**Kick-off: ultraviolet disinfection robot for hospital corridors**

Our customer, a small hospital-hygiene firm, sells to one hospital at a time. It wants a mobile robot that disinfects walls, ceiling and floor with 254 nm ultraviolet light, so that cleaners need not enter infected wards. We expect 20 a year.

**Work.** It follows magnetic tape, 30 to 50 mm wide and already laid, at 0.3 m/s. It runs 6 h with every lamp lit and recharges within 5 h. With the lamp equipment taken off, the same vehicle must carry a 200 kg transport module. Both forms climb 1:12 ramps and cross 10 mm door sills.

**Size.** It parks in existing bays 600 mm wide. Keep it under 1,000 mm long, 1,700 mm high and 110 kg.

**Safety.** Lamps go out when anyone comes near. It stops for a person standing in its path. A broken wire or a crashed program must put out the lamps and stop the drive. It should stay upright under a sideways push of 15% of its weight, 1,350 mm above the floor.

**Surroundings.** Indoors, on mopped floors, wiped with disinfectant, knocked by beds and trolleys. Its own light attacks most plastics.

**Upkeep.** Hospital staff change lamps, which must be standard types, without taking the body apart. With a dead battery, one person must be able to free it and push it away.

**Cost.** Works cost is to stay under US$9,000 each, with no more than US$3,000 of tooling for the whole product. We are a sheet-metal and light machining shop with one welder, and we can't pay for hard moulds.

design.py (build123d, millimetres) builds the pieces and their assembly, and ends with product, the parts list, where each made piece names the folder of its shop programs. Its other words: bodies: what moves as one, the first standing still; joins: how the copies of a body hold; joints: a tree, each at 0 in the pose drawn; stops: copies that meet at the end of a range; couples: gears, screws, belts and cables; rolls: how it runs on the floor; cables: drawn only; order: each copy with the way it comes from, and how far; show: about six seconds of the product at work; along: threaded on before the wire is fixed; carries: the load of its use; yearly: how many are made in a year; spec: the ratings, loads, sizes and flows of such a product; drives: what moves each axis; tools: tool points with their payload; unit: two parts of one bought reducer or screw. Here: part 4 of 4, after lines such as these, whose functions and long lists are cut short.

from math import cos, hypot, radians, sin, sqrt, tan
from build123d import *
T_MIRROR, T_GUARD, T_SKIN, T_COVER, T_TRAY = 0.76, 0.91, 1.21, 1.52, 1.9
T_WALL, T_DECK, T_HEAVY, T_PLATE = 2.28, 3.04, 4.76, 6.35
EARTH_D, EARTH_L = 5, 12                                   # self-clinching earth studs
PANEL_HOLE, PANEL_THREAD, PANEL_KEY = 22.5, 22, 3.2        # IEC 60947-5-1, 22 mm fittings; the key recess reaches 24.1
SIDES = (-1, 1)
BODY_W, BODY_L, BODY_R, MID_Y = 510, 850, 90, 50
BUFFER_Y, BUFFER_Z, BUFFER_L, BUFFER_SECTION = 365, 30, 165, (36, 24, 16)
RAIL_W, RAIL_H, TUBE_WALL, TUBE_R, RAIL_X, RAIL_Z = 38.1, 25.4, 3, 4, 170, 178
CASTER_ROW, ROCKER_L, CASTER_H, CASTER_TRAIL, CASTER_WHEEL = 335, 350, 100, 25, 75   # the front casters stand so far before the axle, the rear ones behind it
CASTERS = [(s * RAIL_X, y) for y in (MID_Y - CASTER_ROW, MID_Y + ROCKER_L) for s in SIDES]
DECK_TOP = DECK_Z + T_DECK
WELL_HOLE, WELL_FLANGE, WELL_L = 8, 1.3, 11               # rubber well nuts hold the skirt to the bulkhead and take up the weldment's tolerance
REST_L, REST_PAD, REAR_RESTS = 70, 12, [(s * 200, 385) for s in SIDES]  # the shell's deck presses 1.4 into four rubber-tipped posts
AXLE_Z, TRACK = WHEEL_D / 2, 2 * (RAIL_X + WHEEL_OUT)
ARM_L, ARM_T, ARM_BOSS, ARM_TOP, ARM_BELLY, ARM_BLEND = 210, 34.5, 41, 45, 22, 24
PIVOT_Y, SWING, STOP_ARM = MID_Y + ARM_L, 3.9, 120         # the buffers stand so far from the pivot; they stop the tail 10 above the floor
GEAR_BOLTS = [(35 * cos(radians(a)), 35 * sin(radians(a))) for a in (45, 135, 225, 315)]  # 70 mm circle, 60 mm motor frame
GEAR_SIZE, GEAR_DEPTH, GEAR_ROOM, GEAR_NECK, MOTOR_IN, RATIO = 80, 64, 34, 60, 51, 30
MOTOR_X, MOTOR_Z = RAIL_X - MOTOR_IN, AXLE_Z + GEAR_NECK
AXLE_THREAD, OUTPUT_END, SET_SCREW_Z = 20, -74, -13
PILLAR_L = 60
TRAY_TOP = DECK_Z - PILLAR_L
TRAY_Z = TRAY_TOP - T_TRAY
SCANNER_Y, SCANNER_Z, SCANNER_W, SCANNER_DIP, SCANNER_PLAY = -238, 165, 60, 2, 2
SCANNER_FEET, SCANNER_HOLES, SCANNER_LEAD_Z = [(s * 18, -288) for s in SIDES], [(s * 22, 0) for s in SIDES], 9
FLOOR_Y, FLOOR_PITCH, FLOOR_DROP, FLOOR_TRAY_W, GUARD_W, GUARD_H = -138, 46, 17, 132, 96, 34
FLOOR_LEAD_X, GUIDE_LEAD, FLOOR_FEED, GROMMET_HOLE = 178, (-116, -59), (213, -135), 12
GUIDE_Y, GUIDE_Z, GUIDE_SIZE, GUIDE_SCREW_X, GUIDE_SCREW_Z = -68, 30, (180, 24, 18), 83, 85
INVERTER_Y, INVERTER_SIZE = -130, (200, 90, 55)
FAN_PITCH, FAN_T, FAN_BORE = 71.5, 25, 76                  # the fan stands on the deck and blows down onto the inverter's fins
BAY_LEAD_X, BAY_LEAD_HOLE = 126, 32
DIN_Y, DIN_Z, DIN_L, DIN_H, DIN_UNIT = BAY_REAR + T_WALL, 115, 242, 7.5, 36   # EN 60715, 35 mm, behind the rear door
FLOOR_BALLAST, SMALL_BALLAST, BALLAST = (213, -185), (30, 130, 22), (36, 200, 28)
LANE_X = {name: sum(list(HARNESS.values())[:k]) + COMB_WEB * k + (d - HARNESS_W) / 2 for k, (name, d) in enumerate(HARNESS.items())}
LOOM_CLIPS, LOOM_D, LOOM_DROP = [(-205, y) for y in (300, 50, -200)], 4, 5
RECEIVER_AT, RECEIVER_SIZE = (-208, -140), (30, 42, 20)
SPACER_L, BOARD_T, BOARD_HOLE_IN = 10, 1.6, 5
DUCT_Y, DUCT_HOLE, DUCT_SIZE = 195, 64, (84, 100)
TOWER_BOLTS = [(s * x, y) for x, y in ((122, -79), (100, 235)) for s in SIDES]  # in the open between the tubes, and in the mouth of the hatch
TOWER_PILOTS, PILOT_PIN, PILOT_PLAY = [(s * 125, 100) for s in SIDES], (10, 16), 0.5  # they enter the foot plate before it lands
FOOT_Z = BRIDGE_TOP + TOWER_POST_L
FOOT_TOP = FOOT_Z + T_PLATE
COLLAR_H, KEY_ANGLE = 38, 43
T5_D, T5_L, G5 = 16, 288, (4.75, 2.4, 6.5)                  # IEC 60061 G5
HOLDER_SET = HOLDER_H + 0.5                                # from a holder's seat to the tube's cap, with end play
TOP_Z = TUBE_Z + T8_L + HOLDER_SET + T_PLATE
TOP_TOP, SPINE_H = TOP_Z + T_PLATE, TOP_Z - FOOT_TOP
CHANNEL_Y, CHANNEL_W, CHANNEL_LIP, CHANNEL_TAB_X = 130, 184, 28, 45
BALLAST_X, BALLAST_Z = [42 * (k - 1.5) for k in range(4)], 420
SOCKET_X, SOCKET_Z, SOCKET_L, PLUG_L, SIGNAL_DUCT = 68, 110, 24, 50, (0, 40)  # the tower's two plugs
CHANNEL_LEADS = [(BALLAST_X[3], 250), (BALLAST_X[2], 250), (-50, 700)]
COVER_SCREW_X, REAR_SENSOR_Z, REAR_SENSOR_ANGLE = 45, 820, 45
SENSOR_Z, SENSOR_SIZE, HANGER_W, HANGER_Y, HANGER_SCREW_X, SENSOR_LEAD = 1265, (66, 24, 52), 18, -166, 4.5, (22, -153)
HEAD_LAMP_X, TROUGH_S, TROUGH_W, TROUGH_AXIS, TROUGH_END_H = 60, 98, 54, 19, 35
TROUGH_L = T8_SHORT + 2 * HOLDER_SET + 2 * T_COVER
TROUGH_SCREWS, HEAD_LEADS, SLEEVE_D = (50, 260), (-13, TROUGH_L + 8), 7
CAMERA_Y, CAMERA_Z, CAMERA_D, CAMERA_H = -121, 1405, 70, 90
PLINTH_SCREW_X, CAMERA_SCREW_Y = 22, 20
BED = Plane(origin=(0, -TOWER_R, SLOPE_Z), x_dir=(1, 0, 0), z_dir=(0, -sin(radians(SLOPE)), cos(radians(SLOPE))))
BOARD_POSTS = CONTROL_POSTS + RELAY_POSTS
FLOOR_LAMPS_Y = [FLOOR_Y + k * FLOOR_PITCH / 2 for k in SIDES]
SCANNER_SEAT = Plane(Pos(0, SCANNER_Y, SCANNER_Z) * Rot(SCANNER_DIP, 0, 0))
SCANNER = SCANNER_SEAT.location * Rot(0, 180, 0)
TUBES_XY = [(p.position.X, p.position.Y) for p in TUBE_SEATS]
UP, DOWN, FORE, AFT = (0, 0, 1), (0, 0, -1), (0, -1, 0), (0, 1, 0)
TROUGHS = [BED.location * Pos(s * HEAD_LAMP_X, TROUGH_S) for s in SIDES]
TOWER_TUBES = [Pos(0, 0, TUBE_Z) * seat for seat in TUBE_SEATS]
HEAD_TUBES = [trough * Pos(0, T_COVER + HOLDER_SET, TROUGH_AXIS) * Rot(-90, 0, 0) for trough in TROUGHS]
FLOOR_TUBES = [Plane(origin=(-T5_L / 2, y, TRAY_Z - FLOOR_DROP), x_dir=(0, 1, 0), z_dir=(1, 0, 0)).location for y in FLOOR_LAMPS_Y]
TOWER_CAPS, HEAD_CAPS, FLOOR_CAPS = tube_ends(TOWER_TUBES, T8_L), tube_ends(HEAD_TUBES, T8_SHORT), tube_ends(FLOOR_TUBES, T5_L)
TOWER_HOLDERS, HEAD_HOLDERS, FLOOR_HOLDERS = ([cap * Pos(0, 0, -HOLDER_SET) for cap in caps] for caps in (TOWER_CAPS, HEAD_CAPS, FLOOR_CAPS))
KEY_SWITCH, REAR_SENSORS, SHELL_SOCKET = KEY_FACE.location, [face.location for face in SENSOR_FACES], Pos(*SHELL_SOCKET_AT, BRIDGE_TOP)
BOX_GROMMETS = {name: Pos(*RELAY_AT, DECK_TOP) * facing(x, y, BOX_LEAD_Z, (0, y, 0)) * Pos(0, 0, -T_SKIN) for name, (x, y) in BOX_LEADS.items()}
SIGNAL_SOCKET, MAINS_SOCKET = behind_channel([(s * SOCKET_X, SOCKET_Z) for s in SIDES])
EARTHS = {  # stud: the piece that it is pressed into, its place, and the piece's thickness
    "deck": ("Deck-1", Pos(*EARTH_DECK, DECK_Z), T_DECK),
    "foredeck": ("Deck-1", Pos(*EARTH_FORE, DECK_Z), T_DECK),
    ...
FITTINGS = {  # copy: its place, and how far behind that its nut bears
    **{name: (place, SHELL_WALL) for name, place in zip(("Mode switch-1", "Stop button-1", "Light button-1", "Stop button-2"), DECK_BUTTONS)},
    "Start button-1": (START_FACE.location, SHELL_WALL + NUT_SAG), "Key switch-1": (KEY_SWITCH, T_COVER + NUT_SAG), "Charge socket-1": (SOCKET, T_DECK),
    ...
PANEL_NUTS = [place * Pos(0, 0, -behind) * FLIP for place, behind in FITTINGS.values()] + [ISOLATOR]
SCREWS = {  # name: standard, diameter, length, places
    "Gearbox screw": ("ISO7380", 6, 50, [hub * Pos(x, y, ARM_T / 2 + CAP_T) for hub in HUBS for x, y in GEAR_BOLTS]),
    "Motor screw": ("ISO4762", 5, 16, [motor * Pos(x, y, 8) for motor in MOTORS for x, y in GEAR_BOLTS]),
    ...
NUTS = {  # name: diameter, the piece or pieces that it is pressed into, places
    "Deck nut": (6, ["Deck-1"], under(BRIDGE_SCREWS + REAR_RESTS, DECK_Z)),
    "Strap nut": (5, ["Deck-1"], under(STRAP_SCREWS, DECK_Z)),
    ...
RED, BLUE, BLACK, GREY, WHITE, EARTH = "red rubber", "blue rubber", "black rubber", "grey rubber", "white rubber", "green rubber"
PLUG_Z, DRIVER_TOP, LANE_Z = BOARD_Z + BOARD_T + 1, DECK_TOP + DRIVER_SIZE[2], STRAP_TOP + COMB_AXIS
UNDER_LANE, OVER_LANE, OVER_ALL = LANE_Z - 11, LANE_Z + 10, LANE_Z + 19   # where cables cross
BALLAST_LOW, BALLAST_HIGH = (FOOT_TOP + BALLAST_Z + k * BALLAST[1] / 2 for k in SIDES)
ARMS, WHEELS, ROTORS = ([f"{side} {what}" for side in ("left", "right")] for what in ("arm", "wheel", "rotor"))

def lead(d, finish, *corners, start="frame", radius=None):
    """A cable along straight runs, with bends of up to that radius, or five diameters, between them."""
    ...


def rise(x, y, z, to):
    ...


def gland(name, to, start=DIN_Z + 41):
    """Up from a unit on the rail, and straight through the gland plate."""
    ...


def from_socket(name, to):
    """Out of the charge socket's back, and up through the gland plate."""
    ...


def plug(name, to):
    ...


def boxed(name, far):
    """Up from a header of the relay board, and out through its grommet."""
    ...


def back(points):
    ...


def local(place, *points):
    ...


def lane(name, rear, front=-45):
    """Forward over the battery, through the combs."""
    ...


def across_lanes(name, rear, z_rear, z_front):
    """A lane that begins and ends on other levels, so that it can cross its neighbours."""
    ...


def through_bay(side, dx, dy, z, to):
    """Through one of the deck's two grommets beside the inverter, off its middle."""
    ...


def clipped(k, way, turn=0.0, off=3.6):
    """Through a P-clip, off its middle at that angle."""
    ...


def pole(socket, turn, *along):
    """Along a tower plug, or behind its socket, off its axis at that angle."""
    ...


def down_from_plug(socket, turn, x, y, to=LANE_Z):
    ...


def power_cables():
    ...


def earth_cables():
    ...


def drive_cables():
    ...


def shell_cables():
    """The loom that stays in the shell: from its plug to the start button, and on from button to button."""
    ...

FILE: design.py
def signal_cables():
    sensor_x, sensor_y = SENSOR_LEAD[0], HANGER_Y - T_PLATE - SENSOR_SIZE[1] / 2
    over, key_z, (hole_x, hole_z), bay_z = TOP_TOP + 14, FOOT_Z - COLLAR_H / 2, CHANNEL_LEADS[2], TRAY_TOP + 20
    down_duct = lambda dx: rise(SIGNAL_DUCT[0] + dx, SIGNAL_DUCT[1], over + 10, TOP_Z - 40)
    behind_sensor = lambda k, dy: local(REAR_SENSORS[k], (0, dy, -30), (0, dy, -56))
    sensor_z = FOOT_TOP + REAR_SENSOR_Z
    cables = [
        lead(4, GREY, *local(SCANNER, (0, SCANNER_W / 2, SCANNER_LEAD_Z), (0, 48, SCANNER_LEAD_Z)), (-133, -190, bay_z), *through_bay(-1, -7, -6, bay_z, 238), (-134, -215, 238), *back(plug("scanner", 238))),
        lead(4, GREY, (-GUIDE_SIZE[0] / 2, GUIDE_LEAD[1] - 3, GUIDE_Z + 9), *rise(*GUIDE_LEAD, GUIDE_Z + 9, bay_z + 3), *through_bay(-1, -7, 6, bay_z + 3, 247), *back(plug("guide", 247))),
        lead(4, GREY, *rise(-36, INVERTER_Y - 25, DECK_TOP + FAN_T, UNDER_LANE), *back(plug("fan", UNDER_LANE))),
        lead(4, GREY, *rise(*RECEIVER_AT, DECK_TOP + RECEIVER_SIZE[2], UNDER_LANE), (RECEIVER_AT[0], -245, UNDER_LANE), *back(plug("receiver", UNDER_LANE))),
        lead(5, BLUE, *gland("contactors", UNDER_LANE), *across_lanes("contactors", 312, UNDER_LANE, LANE_Z), *back(plug("contactors", LANE_Z))),
        lead(3, BLUE, *from_socket("charge", 254), (40, 420, 256), (LANE_X["charge"], 330, 256), *across_lanes("charge", 256, UNDER_LANE, OVER_ALL)[1:], *back(plug("charge", OVER_ALL))),
        lead(4, GREY, *plug("relays", 249), (10, -296, 249), *back(boxed("coils", 21))),
        lead(6, GREY, *down_from_plug(SIGNAL_SOCKET, 0, -14, DUCT_Y + 6, 320), *lane("tower signal", 140), (LANE_X["tower signal"], -73, LANE_Z), *back(plug("tower signal", LANE_Z))),
        # the presence sensors' contacts lie in series, from the front one round both rear ones
        lead(4, WHITE, *rise(sensor_x, sensor_y, SENSOR_Z + SENSOR_SIZE[2] / 2, 1305), *rise(*SENSOR_LEAD, 1335, over), *down_duct(2), (120, 80, sensor_z + 40), (120, 165, sensor_z + 20), *back(behind_sensor(1, 4))),
        lead(4, WHITE, *behind_sensor(1, -4), (0, 250, sensor_z - 4), *back(behind_sensor(0, -4))),
    ]
    in_tower = [  # to the signal socket from the key switch, the presence sensors and the camera
        [*local(KEY_SWITCH, (0, 0, -30), (0, 0, -52)), (20, -40, key_z), *rise(*SIGNAL_DUCT, key_z, FOOT_TOP + 40)],
        [*behind_sensor(0, 4), (hole_x, 175, sensor_z - 30), (hole_x, 175, FOOT_TOP + hole_z), (hole_x, 100, FOOT_TOP + hole_z), *clipped(3, DOWN, 170), *clipped(2, DOWN, 170)],
        [*rise(0, CAMERA_Y, CAMERA_Z, over), *down_duct(-2), *clipped(3, DOWN, 50), *clipped(2, DOWN, 50)],
    ]
    return cables + [lead(4, WHITE, *route, *pole(SIGNAL_SOCKET, 120 * k, -SOCKET_L - 22 - 8 * k, -SOCKET_L)) for k, route in enumerate(in_tower)]


def lamp_cables():
    near, far, low, high = CHANNEL_Y + 10, CHANNEL_Y + 20, FOOT_Z - 14, TOP_TOP + 13
    link = lambda a, b, z: lead(5, GREY, *rise(BALLAST_X[a] - 5, far + 2, BALLAST_LOW, z), *back(rise(BALLAST_X[b] + 5 * (b > 0), far + 2, BALLAST_LOW, z)))
    cables = [link(3, 1, 705), link(1, 0, 716)]
    for k, (name, (x, z)) in enumerate(zip(("tower", "head"), CHANNEL_LEADS)):
        turn = 210 + 120 * k
        cables += [lead(5, GREY, *down_from_plug(MAINS_SOCKET, turn, 17 - 8 * k, DUCT_Y + 4 * k, 320 + 25 * k), *lane(name, 140 - 15 * k), (LANE_X[name], -73, LANE_Z), *back(boxed(name, 28))),
                   lead(5, GREY, *pole(MAINS_SOCKET, turn, -SOCKET_L, -SOCKET_L - 26), (x, 80, FOOT_TOP + z), *rise(x, far + 2, FOOT_TOP + z, BALLAST_LOW))]
    up_duct = lambda turn, x, y, to: [*clipped(5, UP, turn, 4.3), *rise(x, DUCT_Y + y, TOP_Z - 50, to)]
    for k, ((x, y), ballast, offset) in enumerate(zip(TUBES_XY, (0, 0, 1, 3, 3), (-10, 10, 0, -10, 10))):
        across, turn, out = 5 * (k - 2), (15, -95, -95, -95, 15)[k], BALLAST_X[ballast] + offset
        cables.append(lead(3, WHITE, *rise(out, near, BALLAST_LOW, 705), *clipped(4, DOWN, 72 * k), *rise(across, DUCT_Y - 20, FOOT_TOP + 60, low),
                           (3 * across + 8 * (k == 2), 60, low), (3 * across, turn, low), *back(rise(x, y, FOOT_TOP + T_PLATE, low))))
        cables.append(lead(3, WHITE, *rise(out, near, BALLAST_HIGH, 1010), *up_duct(40 * k, across, -20, high + 16), (2.4 * across + 6 * (k == 2), 60, high + 16), (2.4 * across + 6 * (k == 2), turn, high + 7),
                           *back(rise(x, y, TOP_Z - T_PLATE, high))))
    for k, (s, trough) in enumerate(zip(SIDES, TROUGHS)):
        front, rear = HEAD_LEADS
        home = lambda j, x, y, top: back([*rise(BALLAST_X[2] + s * (4 + 6 * j), far, BALLAST_HIGH, 1010), *up_duct(200 + 80 * k + 40 * j, s * x, y, top)])
        cables.append(lead(3, WHITE, *local(trough, (0, T_COVER, TROUGH_AXIS), (0, front, TROUGH_AXIS), (0, front, -20)), (s * 20, -70, high + 6), (s * 32, 60, high + 20), *home(0, 20, 0, high + 20)))
        cables.append(lead(3, WHITE, *local(trough, (0, TROUGH_L - T_COVER, TROUGH_AXIS), (0, rear, TROUGH_AXIS), (0, rear, -30)), (s * 26, 270, 1430), *home(1, 10, 18, 1400)))
    side, near_z = FLOOR_BALLAST[0] - SMALL_BALLAST[0] / 2, TRAY_TOP + 12
    for k, y in enumerate(FLOOR_LAMPS_Y):
        start = lambda s, z: [(s * (T5_L / 2 + HOLDER_SET), y, TRAY_Z - FLOOR_DROP), *rise(s * FLOOR_LEAD_X, y, TRAY_Z - FLOOR_DROP, z)]
        z, across, end = near_z + 6, -52 - 20 * k, -128 - 10 * k
        cables.append(lead(3, WHITE, *start(1, near_z), (FLOOR_LEAD_X, y - 35, near_z), (side, y - 35, near_z)))
        cables.append(lead(3, WHITE, *start(-1, z), (-FLOOR_LEAD_X - 8 + 16 * k, across, z), (171 - 6 * k, across, z), (171 - 6 * k, end, z), (side, end, z)))
    return cables


# ================================================================ product
PAINT, DARK = "#e6dfd6 paint", "#161616 paint"
STEEL, SHEET_STEEL, SHEET_ALU, BAR_ALU = "mild steel S235", "steel DC01", "aluminium 5052-H32", "aluminium 6061-T6"
MADE = {
    **dict.fromkeys(["Rail", "Cross member", "Bulkhead", "Battery tray", "Tray hanger", "Rear panel", "Pivot lug", "Caster leg", "Leg gusset", "Stop post", "Deck"], (STEEL, PAINT)),
    **dict.fromkeys(["Relay box", "Relay cover"], (SHEET_STEEL, "zinc steel")),
    **dict.fromkeys(["Nose band", "Skirt", "Fuse door"], (SHEET_STEEL, PAINT)),
    **dict.fromkeys(["Front waist band", "Rear waist band"], (SHEET_STEEL, DARK)),
    **dict.fromkeys(["Nose tray", "Battery strap", "Bridge", "Tower post", "Pilot post", "Wheel washer"], (STEEL, "zinc steel")),
    **dict.fromkeys(["Collar", "Spine", "Service cover", "Sensor hanger", "Foot plate"], (SHEET_ALU, PAINT)),
    **dict.fromkeys(["Scanner bracket", "Guide bracket", "Ballast channel", "Top plate", "Head bracket"], (SHEET_ALU, "aluminium")),
    **dict.fromkeys(["Lower ring", "Upper ring"], (SHEET_ALU, "black anodised aluminium")),
    **dict.fromkeys(["Reflector", "Trough", "Lamp tray"], ("aluminium 1050-H14", "polished aluminium")),
    **dict.fromkeys(["Suspension arm", "Bearing cap", "Tie rod"], (BAR_ALU, "aluminium")),
    **dict.fromkeys(["Axle", "Pivot pin"], ("steel C45", "blackened steel")),
    **dict.fromkeys(["Upper shell", "Head shell"], ("ABS", PAINT)),
    **dict.fromkeys(["Corner buffer", "Battery pad", "Cable comb", "Gland plate"], ("rubber EPDM", "black rubber")),
    **dict.fromkeys(["Control board", "Relay board"], ("FR4", "green plastic")),
    "Strap foam": ("foam", "black foam"), "Lamp guard": ("stainless steel 304", "stainless steel"), "Camera plinth": ("ASA", "#e6dfd6 plastic"),
    **dict.fromkeys(["Cowl", "Rear cowl", "Lead cover"], ("ASA", "black plastic")),
}


def bought(name, finish, material, grams, *threads):
    return {"bought": name, "finish": finish, "material": material, "grams": grams, **({"threads": list(threads)} if threads else {})}


def thread(d, start, end, male=False, pitch=None):
    return {"male": male, "d": d, "pitch": pitch or {3: 0.5, 4: 0.7, 5: 0.8, 6: 1, 12: 1.75, 20: 1, PANEL_THREAD: 1}[d], "from": list(start), "to": list(end)}


def tapped(d, points, z0, z1):
    return [thread(d, (x, y, z0), (x, y, z1)) for x, y in points]


CASTER = "hooded swivel castor 75 mm, 80 kg, M12 stem"
DRIVE_WHEEL = "polyurethane drive wheel 150 x 40, keyed bore 20 H7"
GEARBOX = "right-angle gearbox 30:1, 30 N m, hollow shaft 15, sealed"
MOTOR = "brushless motor 24 V 200 W 3000 rpm with Hall sensors, encoder, and spring brake with hand release and its switch"
FAN_UNIT = "fan 80 x 25, 24 V 2 W"
PRESENCE = "infrared presence sensor 24 V, 180 deg, contact shut only while powered and clear"
LAMPS = {"Tower lamp": ("UV-C lamp tube T8 G13 30 W 254 nm", 120), "Head lamp": ("UV-C lamp tube T8 G13 10 W 254 nm", 50), "Floor lamp": ("UV-C lamp tube T5 G5 8 W 254 nm", 24)}
TOWER_PLUGS = {"Mains": "4 poles and earth, 250 V 10 A", "Signal": "7 poles, 24 V 5 A", "Shell": "8 poles, 24 V 5 A"}
NECK = thread(PANEL_THREAD, (0, 0, 0), (0, 0, -16), male=True)
BOUGHT = {
    "Rubber buffer": bought("rubber buffer 20 x 15 with M6 stud", "black rubber", "rubber", 12, thread(6, (0, 0, 0), (0, 0, 12), male=True)),
    "Shell buffer": bought("rubber buffer 20 x 12 with M6 stud", "black rubber", "rubber", 11, thread(6, (0, 0, 0), (0, 0, 12), male=True)),
    **{f"{name} grommet": bought(f"rubber grommet for a {hole} mm hole in {t} mm sheet", "black rubber", "rubber", hole / 10)
       for name, hole, t in (("Box", GROMMET_HOLE, 1.2), ("Tray", GROMMET_HOLE, 2), ("Channel", GROMMET_HOLE, 2), ("Deck", GROMMET_HOLE, 3), ("Shell", GROMMET_HOLE, 3), ("Plate", GROMMET_HOLE, 6),
                             ("Bay", BAY_LEAD_HOLE, 3), ("Bridge", DUCT_HOLE, 6), ("Duct", DUCT_HOLE, 6))},
    "Well nut": bought("rubber well nut M4 x 11 with brass thread", "black rubber", "rubber", 1, thread(4, (0, 0, -4), (0, 0, WELL_FLANGE - WELL_L))),
    "Cable clip": bought("rubber-lined P-clip 12 mm", "zinc steel", "steel", 6),
    "Lead bush": bought("flanged silicone grommet 8 x 12", "black rubber", "silicone", 0.6),
    "Head bush": bought("flanged silicone strain-relief grommet 8 x 6 for a 3 mm lead", "black rubber", "silicone", 0.4),
    "Loom clip": bought("adhesive cable clip 4 mm", "black plastic", "PA6", 1),
    "Caster stem": bought(CASTER, "zinc steel", "steel", 90, thread(12, (0, 0, 0), (0, 0, 20), male=True)),
    "Caster fork": bought(CASTER, "#d9d2c8 plastic", "PA6-GF30", 110),
    "Caster wheel": bought(CASTER, "black rubber", "PA6", 120),
    "Pivot bush": bought("flanged sintered bronze bush 16 x 20 x 15.5", "bronze", "sintered bronze", 14),
    "Pivot clip": {"bought": "DIN6799 12"},
    "Axle circlip": bought("circlip DIN 471 20 x 1.2", "blackened steel", "spring steel", 1.3),
    "Bearing outer ring": {"bought": "BEARING 6204"}, "Bearing inner ring": {"bought": "BEARING 6204"},
    "Bearing shim": bought("shim ring DIN 988 37 x 47 x 0.5", "steel", "steel", 3),
    "Pinion screw": {"bought": "ISO4026 M4x5"},
    "Wheel key": bought("parallel key DIN 6885 A 6 x 6 x 22", "steel", "steel C45", 7),
    "Gearbox key": bought("parallel key DIN 6885 A 5 x 5 x 32", "steel", "steel C45", 7),
    "Wheel hub": bought(DRIVE_WHEEL, "aluminium", "aluminium", 700), "Tyre": bought(DRIVE_WHEEL, "#303030 plastic", "polyurethane", 210),
    "Gearbox case": bought(GEARBOX, "#50555c paint", "aluminium", 1300, *tapped(6, GEAR_BOLTS, -ARM_T / 2, -ARM_T / 2 - 15),
                           *[thread(5, (x, GEAR_NECK, z - MOTOR_IN), (x, GEAR_NECK - 12, z - MOTOR_IN)) for x, z in GEAR_BOLTS]),
    "Gearbox output": bought(GEARBOX, "steel", "steel", 400), "Gearbox pinion": bought(GEARBOX, "steel", "steel", 70, thread(4, (0, 10, SET_SCREW_Z), (0, 4.5, SET_SCREW_Z))),
    "Motor stator": bought(MOTOR, "black paint", "steel", 1100), "Motor rotor": bought(MOTOR, "steel", "steel", 450),
    "Motor brake": bought(MOTOR, "zinc steel", "steel", 450), "Motor encoder": bought(MOTOR, "black plastic", "PC", 60),
    "Tray spacer": bought("hexagon spacer M6 x 60, female-female", "zinc steel", "steel", 34, thread(6, (0, 0, 0), (0, 0, 14)), thread(6, (0, 0, PILLAR_L), (0, 0, PILLAR_L - 14))),
    "Shell rest": bought("hexagon spacer M6 x 70, male-female", "zinc steel", "steel", 46, thread(6, (0, 0, 0), (0, 0, -10), male=True), thread(6, (0, 0, REST_L), (0, 0, REST_L - 14))),
    "Trough sleeve": bought("spacer sleeve 4.3 x 7 x 3", "zinc steel", "steel", 0.6),
    "Board spacer": bought("hexagon spacer M3 x 10, male-female", "brass", "brass", 2, thread(3, (0, 0, 0), (0, 0, -5), male=True), thread(3, (0, 0, SPACER_L), (0, 0, SPACER_L - 7))),
    "Inverter": bought("sine inverter 24 V to 230 V 600 W", "blue paint", "aluminium", 1400),
    "Floor ballast": bought("electronic ballast 230 V 2 x 8 W", "white paint", "steel", 90),
    "Ballast": bought("electronic ballast 230 V, 1 or 2 x 10 to 30 W", "white paint", "steel", 210),
    "DIN rail": bought(f"mounting rail EN 60715 35 x 7.5 x {DIN_L}", "zinc steel", "steel", 84),
    "End clamp": bought("screwless end clamp for 35 mm rail, 6 wide", "grey plastic", "PA6", 4),
    "Distribution block": bought("distribution terminal block 80 A for 35 mm rail", "grey plastic", "PA6", 130),
    "Fuse block": bought("three-way fuse block for 35 mm rail, with blade fuses 50 A, 30 A and 3 A", "black plastic", "PA6", 110),
    "Contactor": bought("DC contactor 63 A, coil 24 V 3 W, for 35 mm rail", "light grey plastic", "PA6", 230),
    "Tap fuse": bought("pair of three-level fuse terminals for 35 mm rail, with fuses 5 x 20 T 2 A", "grey plastic", "PA6", 45),
    "Breaker": bought("earth-leakage circuit breaker 230 V 4 A 30 mA for 35 mm rail", "white plastic", "PA6", 200),
    "Laser scanner": bought("laser scanner 270 deg, 4 m, 24 V 3 W, IP65, two PNP outputs on while clear, 24 V field-select input, with brass M3 inserts", "black plastic", "PC", 250,
                            *tapped(3, SCANNER_HOLES, 0, 6)),
    "Guide sensor": bought("magnetic guide sensor, 16 elements, 24 V, one open-collector and one 0 to 5 V output", "black paint", "aluminium", 150,
                           *tapped(4, [(s * GUIDE_SCREW_X, 0) for s in SIDES], GUIDE_SIZE[2], GUIDE_SIZE[2] - 9)),
    "Battery": bought("LiFePO4 battery pack 25.6 V 100 Ah with BMS protection, thermistor and two folding handles", "#23408e paint", "steel", 21000),
    "Motor driver": bought("brushless motor driver 24 V 25 A peak", "black anodised aluminium", "aluminium", 280),
    "Main fuse": bought("two-way fuse holder for 35 mm rail, with MIDI fuses 60 A and 30 A", "black plastic", "PA6", 110),
    "Fan": bought(FAN_UNIT, "black plastic", "PBT-GF30", 65), "Fan impeller": bought(FAN_UNIT, "black plastic", "PBT-GF30", 25),
    "Fan guard": bought("wire finger guard 80 mm", "zinc steel", "steel", 18),
    "Charge socket": bought("two-pole charging socket 30 A, 22 mm, with cap and break contact", "black plastic", "PA6", 40, NECK),
    "Isolator": bought("battery isolator switch 100 A, 22 mm", "red plastic", "PA6", 130, thread(PANEL_THREAD, (0, 0, -T_DECK), (0, 0, 12), male=True)),
    "Mode switch": bought("selector switch 22 mm, route or remote", "black plastic", "PA6", 35, NECK),
    "Release knob": bought("twist-lock pull knob 22 mm with Bowden cable", "red plastic", "PA6", 90, NECK),
    **{f"{name} socket": bought(f"round panel socket, keyed, {poles}", "black plastic", "PA6", 20, NECK, thread(20, (0, 0, 3), (0, 0, 14), male=True)) for name, poles in TOWER_PLUGS.items()},
    **{f"{name} plug": bought(f"round cable plug with cord grip, keyed, {poles}", "black plastic", "PA6", 30, thread(20, (0, 0, 3), (0, 0, 14))) for name, poles in TOWER_PLUGS.items()},
    "Light button": bought("push button 22 mm", "black plastic", "PA6", 30, NECK),
    "Stop button": bought("emergency stop button 22 mm, mushroom head, two break contacts 24 V 6 A", "#a8281e plastic", "PA6", 50, NECK),
    "Start button": bought("palm push button 60 mm", "#2a2222 plastic", "PA6", 40, NECK), "Start button cap": bought("palm push button 60 mm", "#e6dfd6 plastic", "PC", 15),
    "Key switch": bought("key switch 22 mm", "#505050 paint", "zinc", 50, NECK),
    "Panel nut": bought("panel nut M22 x 1", "black plastic", "PA6", 2, thread(PANEL_THREAD, (0, 0, 0), (0, 0, 4))),
    "Presence sensor": bought(f"{PRESENCE}, with brass M3 inserts", "#a9c3cc plastic", "PC", 45, *tapped(3, [(0, k * 14) for k in SIDES], 0, 6)),
    "Rear presence sensor": bought(f"{PRESENCE}, 22 mm", "white plastic", "PC", 25, NECK),
    "Receiver": bought("radio remote control receiver 433 MHz 5 V", "black plastic", "ABS", 30),
    "Camera": bought("Wi-Fi camera 5 V 2 W", "#e6dfd6 plastic", "ABS", 190, *tapped(3, [(0, k * CAMERA_SCREW_Y) for k in SIDES], 0, 8)),
    "Camera lens": bought("Wi-Fi camera 5 V 2 W", "black plastic", "PC", 30),
    "Earth stud": {"bought": f"STUD M{EARTH_D}x{EARTH_L}"}, "Earth nut": {"bought": f"ISO7040 M{EARTH_D}"},
    "Earth washer": {"bought": "ISO7089 M5"}, "Shell washer": {"bought": "ISO7089 M4"},
    **{name: bought(kind, "#7fe9f5 glass", "glass", grams) for name, (kind, grams) in LAMPS.items()},
    **{f"{name} cap": bought(kind, "aluminium", "aluminium", 4) for name, (kind, grams) in LAMPS.items()},
    **{f"{name} holder": bought(f"straight-in lamp holder {kind.split()[4]}, {'front' if name == 'Tower lamp' else 'rear'} fixing, UV-stable", "#202020 plastic", "PBT-GF30", 9) for name, (kind, grams) in LAMPS.items()},
    **{name: {"bought": f"TAPPING {d}x{length}" if standard == "TAPPING" else f"{standard} M{d}x{length}", "finish": "zinc steel"} for name, (standard, d, length, places) in SCREWS.items()},
    **{name: {"bought": f"CLINCH M{d}"} for name, (d, hosts, places) in NUTS.items()},
}


def copies(name, first, last=None):
    """Copies 1 to first of a piece, or first to last."""
    return [f"{name}-{k}" for k in (range(first, last + 1) if last else range(1, first + 1))]


def share(name, each, k):
    """The k-th lot, counted from 0, of so many copies each."""
    return copies(name, each * k + 1, each * (k + 1))


def put(names, way=None, travel=40):
    names = [names] if isinstance(names, str) else list(names)
    return {"put": names, "from": [round(v, 4) for v in way], "travel": travel} if way else {"put": names}


def drive_in(name, first=1, last=None):
    """Steps that put these screws or nuts in along their own axes."""
    places, length = (SCREWS[name][3], SCREWS[name][2]) if name in SCREWS else (NUTS[name][2], 1)
    ways = {}
    for k in range(first, (last or len(places)) + 1):
        ways.setdefault(tuple(round(v, 4) + 0 for v in places[k - 1].z_axis.direction), []).append(f"{name}-{k}")
    return [put(names, way, length + 3) for way, names in ways.items()]


def fitting(name, *parts):
    """A panel fitting from outside, and its nut from behind."""
    way = FITTINGS[name][0].z_axis.direction
    return [put([name, *parts], way, 50), put(f"Panel nut-{list(FITTINGS).index(name) + 1}", -way, 45)]


def earth(stud):
    """An earth stud from the far side of its piece, then washer and nut."""
    k, way = list(EARTHS).index(stud) + 1, EARTHS[stud][1].z_axis.direction
    return [put(f"Earth stud-{k}", -way, 15), put(f"Earth washer-{k}", way, 15), put(f"Earth nut-{k}", way, 15)]


def push_in(name, k, tube, travel):
    """A tube goes in sideways, by its holders' slots."""
    return put([f"{name}-{k + 1}", *share(f"{name} cap", 2, k)], -tube.y_axis.direction, travel)


def fit_holders(name, holders):
    return [put(f"{name}-{k + 1}", holder.z_axis.direction, 15) for k, holder in enumerate(holders)]


def tower_holders(end):
    """The five holders at the tubes' feet (0) or tops (1), with their screws and the bushes for their leads."""
    return [*fit_holders("Tower lamp holder", TOWER_HOLDERS)[end::2], drive_in("Tower holder screw")[end], put(share("Lead bush", 5, end), (DOWN, UP)[end], 15)]


def drive_unit(k, s):
    n, out, inward = k + 1, (s, 0, 0), (-s, 0, 0)
    bearing = lambda j: [f"Bearing outer ring-{2 * k + j}", f"Bearing inner ring-{2 * k + j}"]
    return [
        {"group": f"axle {n}", "steps": [put(f"Axle-{n}"), put(bearing(2), inward, 95), put(bearing(1), inward, 80), put(f"Axle circlip-{n}", inward, 65), put(f"Gearbox key-{n}", UP, 10)]},
        {"group": f"gearbox {n}", "steps": [put([f"Gearbox {part}-{n}" for part in ("case", "output", "pinion")])]},
        {"group": f"motor {n}", "steps": [put([f"Motor {part}-{n}" for part in ("stator", "rotor", "brake", "encoder")])]},
        {"group": f"drive {n}", "steps": [
            put(f"Suspension arm-{n}"), put(f"Pivot bush-{2 * k + 1}", inward, 20), put(f"Pivot bush-{2 * k + 2}", out, 20), put(f"@axle {n}", out, 100),
            put(f"@gearbox {n}", inward, 70), put(f"Bearing shim-{n}", out, 45), put(f"Bearing cap-{n}", out, 45), *drive_in("Gearbox screw", 4 * k + 1, 4 * k + 4),
            put(f"@motor {n}", UP, 30), *drive_in("Motor screw", 4 * k + 1, 4 * k + 4), put(f"Pinion screw-{n}", AFT, 40), put(f"Wheel key-{n}", UP, 10),
            put([f"Wheel hub-{n}", f"Tyre-{n}"], out, 45), put(f"Wheel washer-{n}", out, 10), *drive_in("Wheel screw", n, n)]},
        put(f"@drive {n}", DOWN, 280), put(f"Pivot pin-{n}", out, 60), put(f"Pivot clip-{n}", DOWN, 30)]


NORMAL = tuple(BED.z_dir)
POSTS = copies("Tower post", len(TOWER_BOLTS)) + copies("Pilot post", len(TOWER_PILOTS))
SWITCHGEAR = ["Main fuse-1", "Distribution block-1", "Fuse block-1", *copies("Contactor", 2), "Tap fuse-1", "Breaker-1"]
ORDER = [
    # the frame, welded in a jig, reamed and coated
    put("Rail-1"), put(copies("Cross member", 3), (1, 0, 0)), put("Rail-2", (1, 0, 0)), put(copies("Pivot lug", 4), DOWN), put(copies("Caster leg", 2) + copies("Stop post", 4), DOWN),
    put(copies("Leg gusset", 2), DOWN),
    {"group": "bulkhead", "steps": [put("Bulkhead-1"), *drive_in("Bulkhead nut")]}, put("@bulkhead", AFT, 20),
    {"group": "hanger", "steps": [put("Tray hanger-1"), *drive_in("Hanger nut")]}, put("@hanger", FORE, 20), put("Battery tray-1", DOWN, 140),
    {"group": "deck", "steps": [put("Deck-1"), *drive_in("Deck nut"), *drive_in("Strap nut"), *drive_in("Small deck nut"), earth("deck")[0], earth("foredeck")[0]]},
    put("@deck", UP), put("Rear panel-1", DOWN), *earth("deck")[1:], *earth("foredeck")[1:], put(["Deck grommet-1", *copies("Bay grommet", 2)], UP, 10), put(copies("Rubber buffer", 4), DOWN, 20),
    *drive_unit(0, -1), *drive_unit(1, 1),
    # the nose bay
    put(["Fan-1", "Fan impeller-1"], UP), put("Fan guard-1", UP), *drive_in("Fan screw"),
    {"group": "floor lamps", "steps": [put("Lamp tray-1"), *fit_holders("Floor lamp holder", FLOOR_HOLDERS), *drive_in("Floor holder screw"),
                                       *[push_in("Floor lamp", k, tube, 30) for k, tube in enumerate(FLOOR_TUBES)]]},
    {"group": "scanner", "steps": [put("Scanner bracket-1"), put("Laser scanner-1", SCANNER.z_axis.direction), *drive_in("Scanner screw")]},
    {"group": "nose bay", "steps": [
        put("Nose tray-1"), *drive_in("Tray nut"), *earth("tray"), put(copies("Tray grommet", 5), UP), put("@scanner", SCANNER_SEAT.z_dir, 70), *drive_in("Scanner foot screw"),
        put(["Inverter-1", "Floor ballast-1"], UP), *drive_in("Inverter screw"),
        put("@floor lamps", DOWN), *drive_in("Lamp tray screw"), put(copies("Lead cover", 2), DOWN), *drive_in("Lead cover screw"),
        put("Lamp guard-1", DOWN), *drive_in("Guard screw"), put(copies("Tray spacer", 6), UP), *drive_in("Tray screw", 1, 6)]},
    put("@nose bay", DOWN, 150), *drive_in("Tray screw", 7, 10), put(copies("Shell rest", 4), UP, 15), put(copies("Shell buffer", 4), UP, 15),
    {"group": "guide", "steps": [put("Guide bracket-1"), put("Guide sensor-1", DOWN), *drive_in("Guide screw")]}, put("@guide", FORE, 20), *drive_in("Guide bracket screw"),
    *[put([f"Caster {part}-{k}" for part in ("stem", "fork", "wheel")], DOWN, 30) for k in range(1, 5)],
    # supply and control; every lead and both release cables are landed while the tail is open
    {"put": ["Isolator-1"], "path": [[0, -32, 0], [0, 0, -60]]}, put(f"Panel nut-{len(PANEL_NUTS)}", AFT),
    *fitting("Charge socket-1"), *fitting("Release knob-1"), *fitting("Release knob-2"),
    put("DIN rail-1", AFT, 110), *drive_in("Rail screw"), put(SWITCHGEAR, AFT, 110), put(copies("End clamp", 2), AFT, 110), put("Gland plate-1", UP),
    put("Battery pad-1", UP, 200), put("Battery-1", UP, 200),
    *[step for k in (1, 2) for step in ({"group": f"strap {k}", "steps": [put(f"Battery strap-{k}"), put(f"Strap foam-{k}", DOWN, 60), put(f"Cable comb-{k}", UP)]}, put(f"@strap {k}", UP, 60))],

    *drive_in("Strap screw"),
    {"group": "relay box", "steps": [put("Relay box-1"), *drive_in("Box nut"), *[put(f"Box grommet-{k}", place.z_axis.direction, 10) for k, place in enumerate(BOX_GROMMETS.values(), 1)]]}, put("@relay box", UP),
    put(copies("Motor driver", 2) + ["Receiver-1"] + copies("Cable clip", 2) + copies("Board spacer", len(BOARD_POSTS)), UP),
    *drive_in("Driver screw"), *drive_in("Receiver screw"), *drive_in("Clip screw", 1, 2),
    put("Control board-1", UP, 60), {"put": ["Relay board-1"], "path": [[0, 0, 15], [70, 0, 0], [0, 0, 60]]}, *drive_in("Board screw"), put("Relay cover-1", UP, 70), *drive_in("Box screw"),
    # the skin of the body goes on with no lead on it; its two earth wires follow from above
    {"group": "skirt", "steps": [
        put("Skirt-1"), put(copies("Well nut", 4), FORE, 15), earth("skirt")[0], *drive_in("Door nut"), put("Corner buffer-1", (-1, 0, 0)), put("Corner buffer-2", (1, 0, 0))]},
    put("@skirt", AFT, 540), *drive_in("Flange screw"), {"group": "nose band", "steps": [put("Nose band-1"), earth("nose band")[0]]}, put("@nose band", FORE, 350),
    *earth("skirt")[1:], *earth("nose band")[1:], put(["Front waist band-1", "Rear waist band-1"], UP, 100), *drive_in("Skin screw"), put("Fuse door-1", AFT), *drive_in("Door screw"),
    {"group": "bridge", "steps": [put("Bridge-1"), put(POSTS, UP, 10), put("Bridge grommet-1", UP), *fitting("Shell socket-1")]}, put("@bridge", UP, 120), *drive_in("Bridge screw"),
    # the shell is wired on the bench; its one plug goes in from above once it is down
    {"group": "shell", "steps": [put("Upper shell-1"), *[step for name in ("Mode switch-1", "Light button-1", *copies("Stop button", 2)) for step in fitting(name)],
                                 *fitting("Start button-1", "Start button cap-1"), put(copies("Loom clip", len(LOOM_CLIPS)), DOWN, 70), put("Shell grommet-1", UP, 10)]},
    put("@shell", UP, 220), put(copies("Shell washer", 4), UP), *drive_in("Shell screw"), put("Shell plug-1", UP, 20),
    # the tower and its head, built on the bench
    {"group": "collar", "steps": [put("Collar-1"), *drive_in("Hatch nut", 3, 4), *earth("collar"), *fitting("Key switch-1")]},
    {"group": "ballasts", "steps": [
        put("Ballast channel-1"), *drive_in("Channel nut"), *earth("channel"), put(copies("Ballast", 4) + copies("Channel grommet", 3) + copies("Cable clip", 5, 6), AFT),
        put(copies("Cable clip", 3, 4), FORE), *drive_in("Ballast screw"), *drive_in("Clip screw", 3, 6),
        *fitting("Signal socket-1"), *fitting("Mains socket-1")]},
    {"group": "spine", "steps": [put("Spine-1"), *drive_in("Spine nut"), *drive_in("Hatch nut", 1, 2), *earth("spine"), *fitting("Rear presence sensor-1"), *fitting("Rear presence sensor-2")]},
    {"group": "top", "steps": [put("Top plate-1"), put("Upper ring-1", DOWN), *drive_in("Ring screw", 5, 8), *tower_holders(1), put(["Lead bush-11", f"Earth washer-{len(EARTHS) + 2}"], DOWN, 15),
                                *drive_in("Earth screw", 2, 2), put(["Duct grommet-2", "Plate grommet-2"], UP)]},
    *[{"group": f"bracket {k + 1}", "steps": [put(f"Head bracket-{k + 1}"), *drive_in("Bracket nut", 2 * k + 1, 2 * k + 2)]} for k in (0, 1)],
    {"group": "camera", "steps": [put("Camera plinth-1"), put(["Camera-1", "Camera lens-1"], UP), *drive_in("Camera screw")]},
    {"group": "head", "steps": [put("Head shell-1"), put(copies("Head bush", 4), NORMAL, 10), put(copies("Cowl", 2), NORMAL), put("@camera", NORMAL), *drive_in("Cowl screw")]},
    *[{"group": f"trough {k + 1}", "steps": [put(f"Trough-{k + 1}"), *fit_holders("Head lamp holder", HEAD_HOLDERS)[2 * k:2 * k + 2],
                                             *drive_in("Head holder screw", 2 * k + 1, 2 * k + 2), put(f"Rear cowl-{k + 1}", BED.y_dir, 10), *drive_in("Rear cowl screw", 2 * k + 1, 2 * k + 2)]} for k in (0, 1)],
    {"group": "tower", "steps": [
        put("Foot plate-1"), put("Lower ring-1", UP), *drive_in("Ring screw", 1, 4), *tower_holders(0),
        put(copies("Tie rod", 2) + ["Duct grommet-1", "Plate grommet-1", f"Earth washer-{len(EARTHS) + 1}"], UP), *drive_in("Tie screw", 1, 2), *drive_in("Earth screw", 1, 1),
        put("@collar", DOWN), *drive_in("Collar screw"), put("@ballasts", UP), *drive_in("Channel screw"), put("@spine", UP, 950), *drive_in("Spine screw"),
        put("Reflector-1", UP, 950), *drive_in("Reflector screw"), put("@top", UP), *drive_in("Top screw"), *drive_in("Tie screw", 3, 4),
        put("@bracket 1", UP), put("@bracket 2", UP), *drive_in("Bracket screw"), put("@head", UP, 150), put(copies("Trough sleeve", 4), NORMAL, 10),
        *[{"put": [f"@trough {k}"], "path": [[round(v, 3) for v in BED.y_dir * 2.4], [round(v, 3) for v in BED.z_dir * 50]]} for k in (1, 2)], *drive_in("Trough screw")]},
    # it goes on, and comes off, as one: two pilots find its place; two bolts stand in the open in front, two and the plugs in the hatch
    put("@tower", UP, 60),
    *[{"put": [f"Tower bolt-{k + 1}"], "path": [[0, 0, 30], [0, 90, 0] if y > 0 else [x / 2, y / 2, 0]]} for k, (x, y) in enumerate(TOWER_BOLTS)],
    put(["Signal plug-1", "Mains plug-1"], AFT, 190),
    {"group": "cover", "steps": [put("Service cover-1"), *earth("cover")]}, put("@cover", AFT), *drive_in("Cover screw"),
    # the tubes, with gloves
    *[push_in("Head lamp", k, tube, 40) for k, tube in enumerate(HEAD_TUBES)],
    *[push_in("Tower lamp", k, tube, 60) for k, tube in enumerate(TOWER_TUBES)],
    {"group": "presence", "steps": [put("Sensor hanger-1"), put("Presence sensor-1", FORE), *drive_in("Sensor screw")]}, put("@presence", FORE), *drive_in("Hanger screw"),
]

JOINS = [
    *[[f"Cross member-{c}", f"Rail-{r}", "weld"] for c in (1, 2, 3) for r in (1, 2)],                     # MIG
    *[[name, f"Rail-{k + 1}", "weld"] for k in (0, 1) for name in (*share("Pivot lug", 2, k), *share("Stop post", 2, k), f"Caster leg-{k + 1}", "Deck-1")],
    *[[f"Leg gusset-{k}", name, "weld"] for k in (1, 2) for name in (f"Caster leg-{k}", "Cross member-1")],
    *[[name, "Bridge-1", "weld"] for name in POSTS],
    *[["Deck-1", name, "weld"] for name in (*copies("Cross member", 3), "Rear panel-1")],
    ["Bulkhead-1", "Cross member-2", "weld"], ["Tray hanger-1", "Cross member-3", "weld"], ["Battery tray-1", "Bulkhead-1", "weld"], ["Battery tray-1", "Tray hanger-1", "weld"],
    *[[f"{name}-{k + 1}", hosts[k * len(hosts) // len(places)], "press"] for name, (d, hosts, places) in NUTS.items() for k in range(len(places))],
    *[[f"Pivot bush-{k + 1}", f"Suspension arm-{k // 2 + 1}", "press"] for k in range(4)],
    *[[f"Bearing inner ring-{k + 1}", f"Axle-{k // 2 + 1}", "press"] for k in range(4)],
    *[[f"{clip}-{k}", f"{shaft}-{k}", "snap"] for clip, shaft in (("Pivot clip", "Pivot pin"), ("Axle circlip", "Axle")) for k in (1, 2)],
    *[join for name, caps in zip(LAMPS, (TOWER_CAPS, HEAD_CAPS, FLOOR_CAPS)) for k in range(len(caps))      # the caps come cemented to their tubes
      for join in ([f"{name} cap-{k + 1}", f"{name}-{k // 2 + 1}", "glue"], [f"{name} cap-{k + 1}", f"{name} holder-{k + 1}", "snap"])],
    *[[name, "DIN rail-1", "snap"] for name in SWITCHGEAR + copies("End clamp", 2)],
    *[[f"Earth stud-{k}", host, "press"] for k, (host, place, t) in enumerate(EARTHS.values(), 1)],
    *[[f"{name}-{k}", f"Battery strap-{k}", "glue"] for name in ("Strap foam", "Cable comb") for k in (1, 2)],
    *[[f"Corner buffer-{k}", "Skirt-1", "glue"] for k in (1, 2)], ["Battery pad-1", "Battery tray-1", "glue"], ["Gland plate-1", "Deck-1", "glue"], ["Lead bush-11", "Upper ring-1", "press"],
    *[[name, plate, "press"] for k, plate in enumerate(("Foot plate-1", "Top plate-1")) for name in share("Lead bush", 5, k)],
    *[[name, "Head shell-1", "press"] for name in copies("Head bush", 4)], *[[name, "Upper shell-1", "glue"] for name in copies("Loom clip", len(LOOM_CLIPS))],
]

BODIES = {"frame": ["Deck-1"], "fan": ["Fan impeller-1"]}
# The fan is wired to the inverter's contactor and runs only with the lamps, so it is no axis of the controller.
JOINTS = [{"name": "fan", "type": "hinge", "on": "frame", "moves": "fan", "at": [0, INVERTER_Y, DECK_TOP + FAN_T / 2], "axis": [0, 0, 1]}]
for k, s in enumerate(SIDES):
    one = lambda *names: [f"{name}-{k + 1}" for name in names]
    BODIES[ARMS[k]] = [*one("Suspension arm", "Bearing shim", "Bearing cap", "Gearbox case", "Motor stator", "Motor brake", "Motor encoder"), f"Caster stem-{k + 3}",
                       *share("Pivot bush", 2, k), *share("Bearing outer ring", 2, k), *share("Gearbox screw", 4, k), *share("Motor screw", 4, k)]
    BODIES[WHEELS[k]] = [*one("Axle", "Axle circlip", "Wheel key", "Gearbox key", "Wheel hub", "Tyre", "Wheel washer", "Wheel screw", "Gearbox output"), *share("Bearing inner ring", 2, k)]
    BODIES[ROTORS[k]] = one("Motor rotor", "Gearbox pinion", "Pinion screw")
    # On a level floor the arm stands at 0; the foot or the crest of a 1:12 ramp turns it by 2.8.
    JOINTS += [{"name": ARMS[k], "type": "hinge", "on": "frame", "moves": ARMS[k], "at": [s * RAIL_X, PIVOT_Y, AXLE_Z], "axis": [1, 0, 0], "range": [-SWING, SWING]},
               {"name": WHEELS[k], "type": "hinge", "on": ARMS[k], "moves": WHEELS[k], "at": [s * TRACK / 2, MID_Y, AXLE_Z], "axis": [1, 0, 0]},
               {"name": ROTORS[k], "type": "hinge", "on": ARMS[k], "moves": ROTORS[k], "at": [s * MOTOR_X, MID_Y, MOTOR_Z], "axis": [0, 0, 1]}]
for k, (x, y) in enumerate(CASTERS, 1):
    BODIES[f"swivel {k}"], BODIES[f"caster {k}"] = [f"Caster fork-{k}"], [f"Caster wheel-{k}"]
    JOINTS += [{"name": f"swivel {k}", "type": "hinge", "on": "frame" if y < MID_Y else ARMS[x > 0], "moves": f"swivel {k}", "at": [x, y, CASTER_H - 15], "axis": [0, 0, 1]},
               {"name": f"caster {k}", "type": "hinge", "on": f"swivel {k}", "moves": f"caster {k}", "at": [x, y + CASTER_TRAIL, CASTER_WHEEL / 2], "axis": [1, 0, 0]}]

product = {
    "name": "UV-C disinfection mobile robot",
    "yearly": 20,
    "pieces": {**{name: {"folder": name.lower().replace(" ", "_"), "material": material, "finish": finish} for name, (material, finish) in MADE.items()}, **BOUGHT},
    "bodies": BODIES,
    "joins": JOINS,
    "joints": JOINTS,
    "stops": [{"joint": ARMS[k], "at": way * SWING, "between": [f"Suspension arm-{k + 1}", f"Rubber buffer-{2 * k + 1 + (way > 0)}"]} for k in (0, 1) for way in SIDES],
    "couples": [{"follows": ROTORS[k], "drive": WHEELS[k], "ratio": s * RATIO, "between": [f"Gearbox pinion-{k + 1}", f"Gearbox output-{k + 1}"], "unit": True} for k, s in enumerate(SIDES)],
    # 0.64 N m x 30 x 0.8 = 15 N m; 3000 rpm / 30 = 600 degrees a second
    "drives": [{"joint": WHEELS[k], "by": [f"Motor stator-{k + 1}", f"Motor rotor-{k + 1}"], "rated": 15, "peak": 30, "speed": 600, "brake": True} for k in (0, 1)],
    "tools": [{"on": "Bridge-1", "at": [0, TOWER_PILOTS[0][1], FOOT_Z], "payload_kg": 200}],  # the transport module stands in the tower's place, not beside it
    # It backs or turns on the spot only by the remote control, at a creep and in the operator's sight.
    "rolls": {"along": [0, -1, 0], "wheels": [[WHEELS[k], f"Tyre-{k + 1}"] for k in (0, 1)] + [[f"caster {k}", f"Caster wheel-{k}"] for k in range(1, 5)]},
    # Rails; fuses, breaker and contactors stand behind the rear door
    #   25.6 V, 60 A   battery, 60 A fuse, isolator, fuse block and minus block (10 mm2)
    #   29.2 V, 25 A   charge socket, through its own 30 A fuse to the battery (6 mm2); the charger's plug opens the stop chain
    #   25.6 V, 50 A   50 A fuse, 63 A drive contactor, the two motor drivers (6 mm2 each; 11 A rated, 21 A peak a motor)
    #   25.6 V, 30 A   30 A fuse, 63 A lamp contactor, inverter (6 mm2; 9 A with all lamps lit)
    #                  the control board charges each bus through 22 ohms before its contactor shuts, and reads it to find a welded contact
    #   25.6 V, 2 A    these two taps: a short 2.5 mm2 link from each contactor to a T 2 A fuse beside it (1.3 A at the start of a charge), and only then the six-core lead
    #   230 V, 1 A     inverter, earth-leakage breaker, relay board with its 2 A fuse, in a steel box; three channels feed the tower, head and floor ballasts (2 x 0.75 mm2, sheathed)
    #   25.6 V, 3 A    3 A fuse, control board (1 mm2): scanner, guide sensor, presence sensors
    #                  both of the scanner's outputs source 24 V: one feeds its relay, one reaches the microcontroller by a divider; 24 V on its input picks the short field
    #   25.6 V, 1 A    stop chain: the same through both stop buttons and the charge socket's contact; the buttons' second contacts cut the drivers' enable
    #                  on through the scanner's relay to the brakes, and through both brakes' release switches to the drive contactor's coil
    #                  on through the relay of the key switch and the three presence sensors to the lamp contactor, the lamp relays and the fan
    #                  both relays drop when a lead breaks, a plug is out or the microcontroller's heartbeat stops
    #   5 V, 1 A       converter on the control board: microcontroller, receiver, camera
    # Each motor has a phase and Hall cable and an encoder cable to its driver, and a brake cable to the control board.
    # The two knobs on the tail lift the brakes by Bowden cables, with no power; while either is out, the drives stay off.
    # No two plugs of the control board fit each other's header, but for the brakes', which are wired alike. Each lamp holder has a silicone twin lead to its ballast.
    # All that goes up the tower passes the mains plug or the signal plug; the carrier drives without them. The shell's buttons pass the shell plug.
    # Earth (2.5 mm2) runs from the inverter's neutral point to each stud and screw, on bare metal. Waist bands, bridge, relay box, lamp tray, guard, rings,
    # reflector, brackets and troughs have no wire: each is screwed, through masked or bare metal, to a piece that has one.
    "cables": power_cables() + earth_cables() + drive_cables() + shell_cables() + signal_cables() + lamp_cables(),
    "order": ORDER,
    "show": [{"light": True, "seconds": 0.5}, {"move": {"roll": 600}, "seconds": 2},
             {"move": {"roll": 900, **{f"swivel {k}": 20 if k < 3 else -20 for k in range(1, 5)}}, "seconds": 1.5},
             {"move": {"roll": 1400, **{f"swivel {k}": 0 for k in range(1, 5)}}, "seconds": 2}],
    "carries": [{"on": POSTS, "newtons": 1960}],  # the planned 200 kg transport module
    "spec": {"size": [BODY_W + 2 * BUFFER_SECTION[2], None, 1530], "volts": 25.6, "watts": 330, "run_hours": 6,
             "grams": 87000},
}
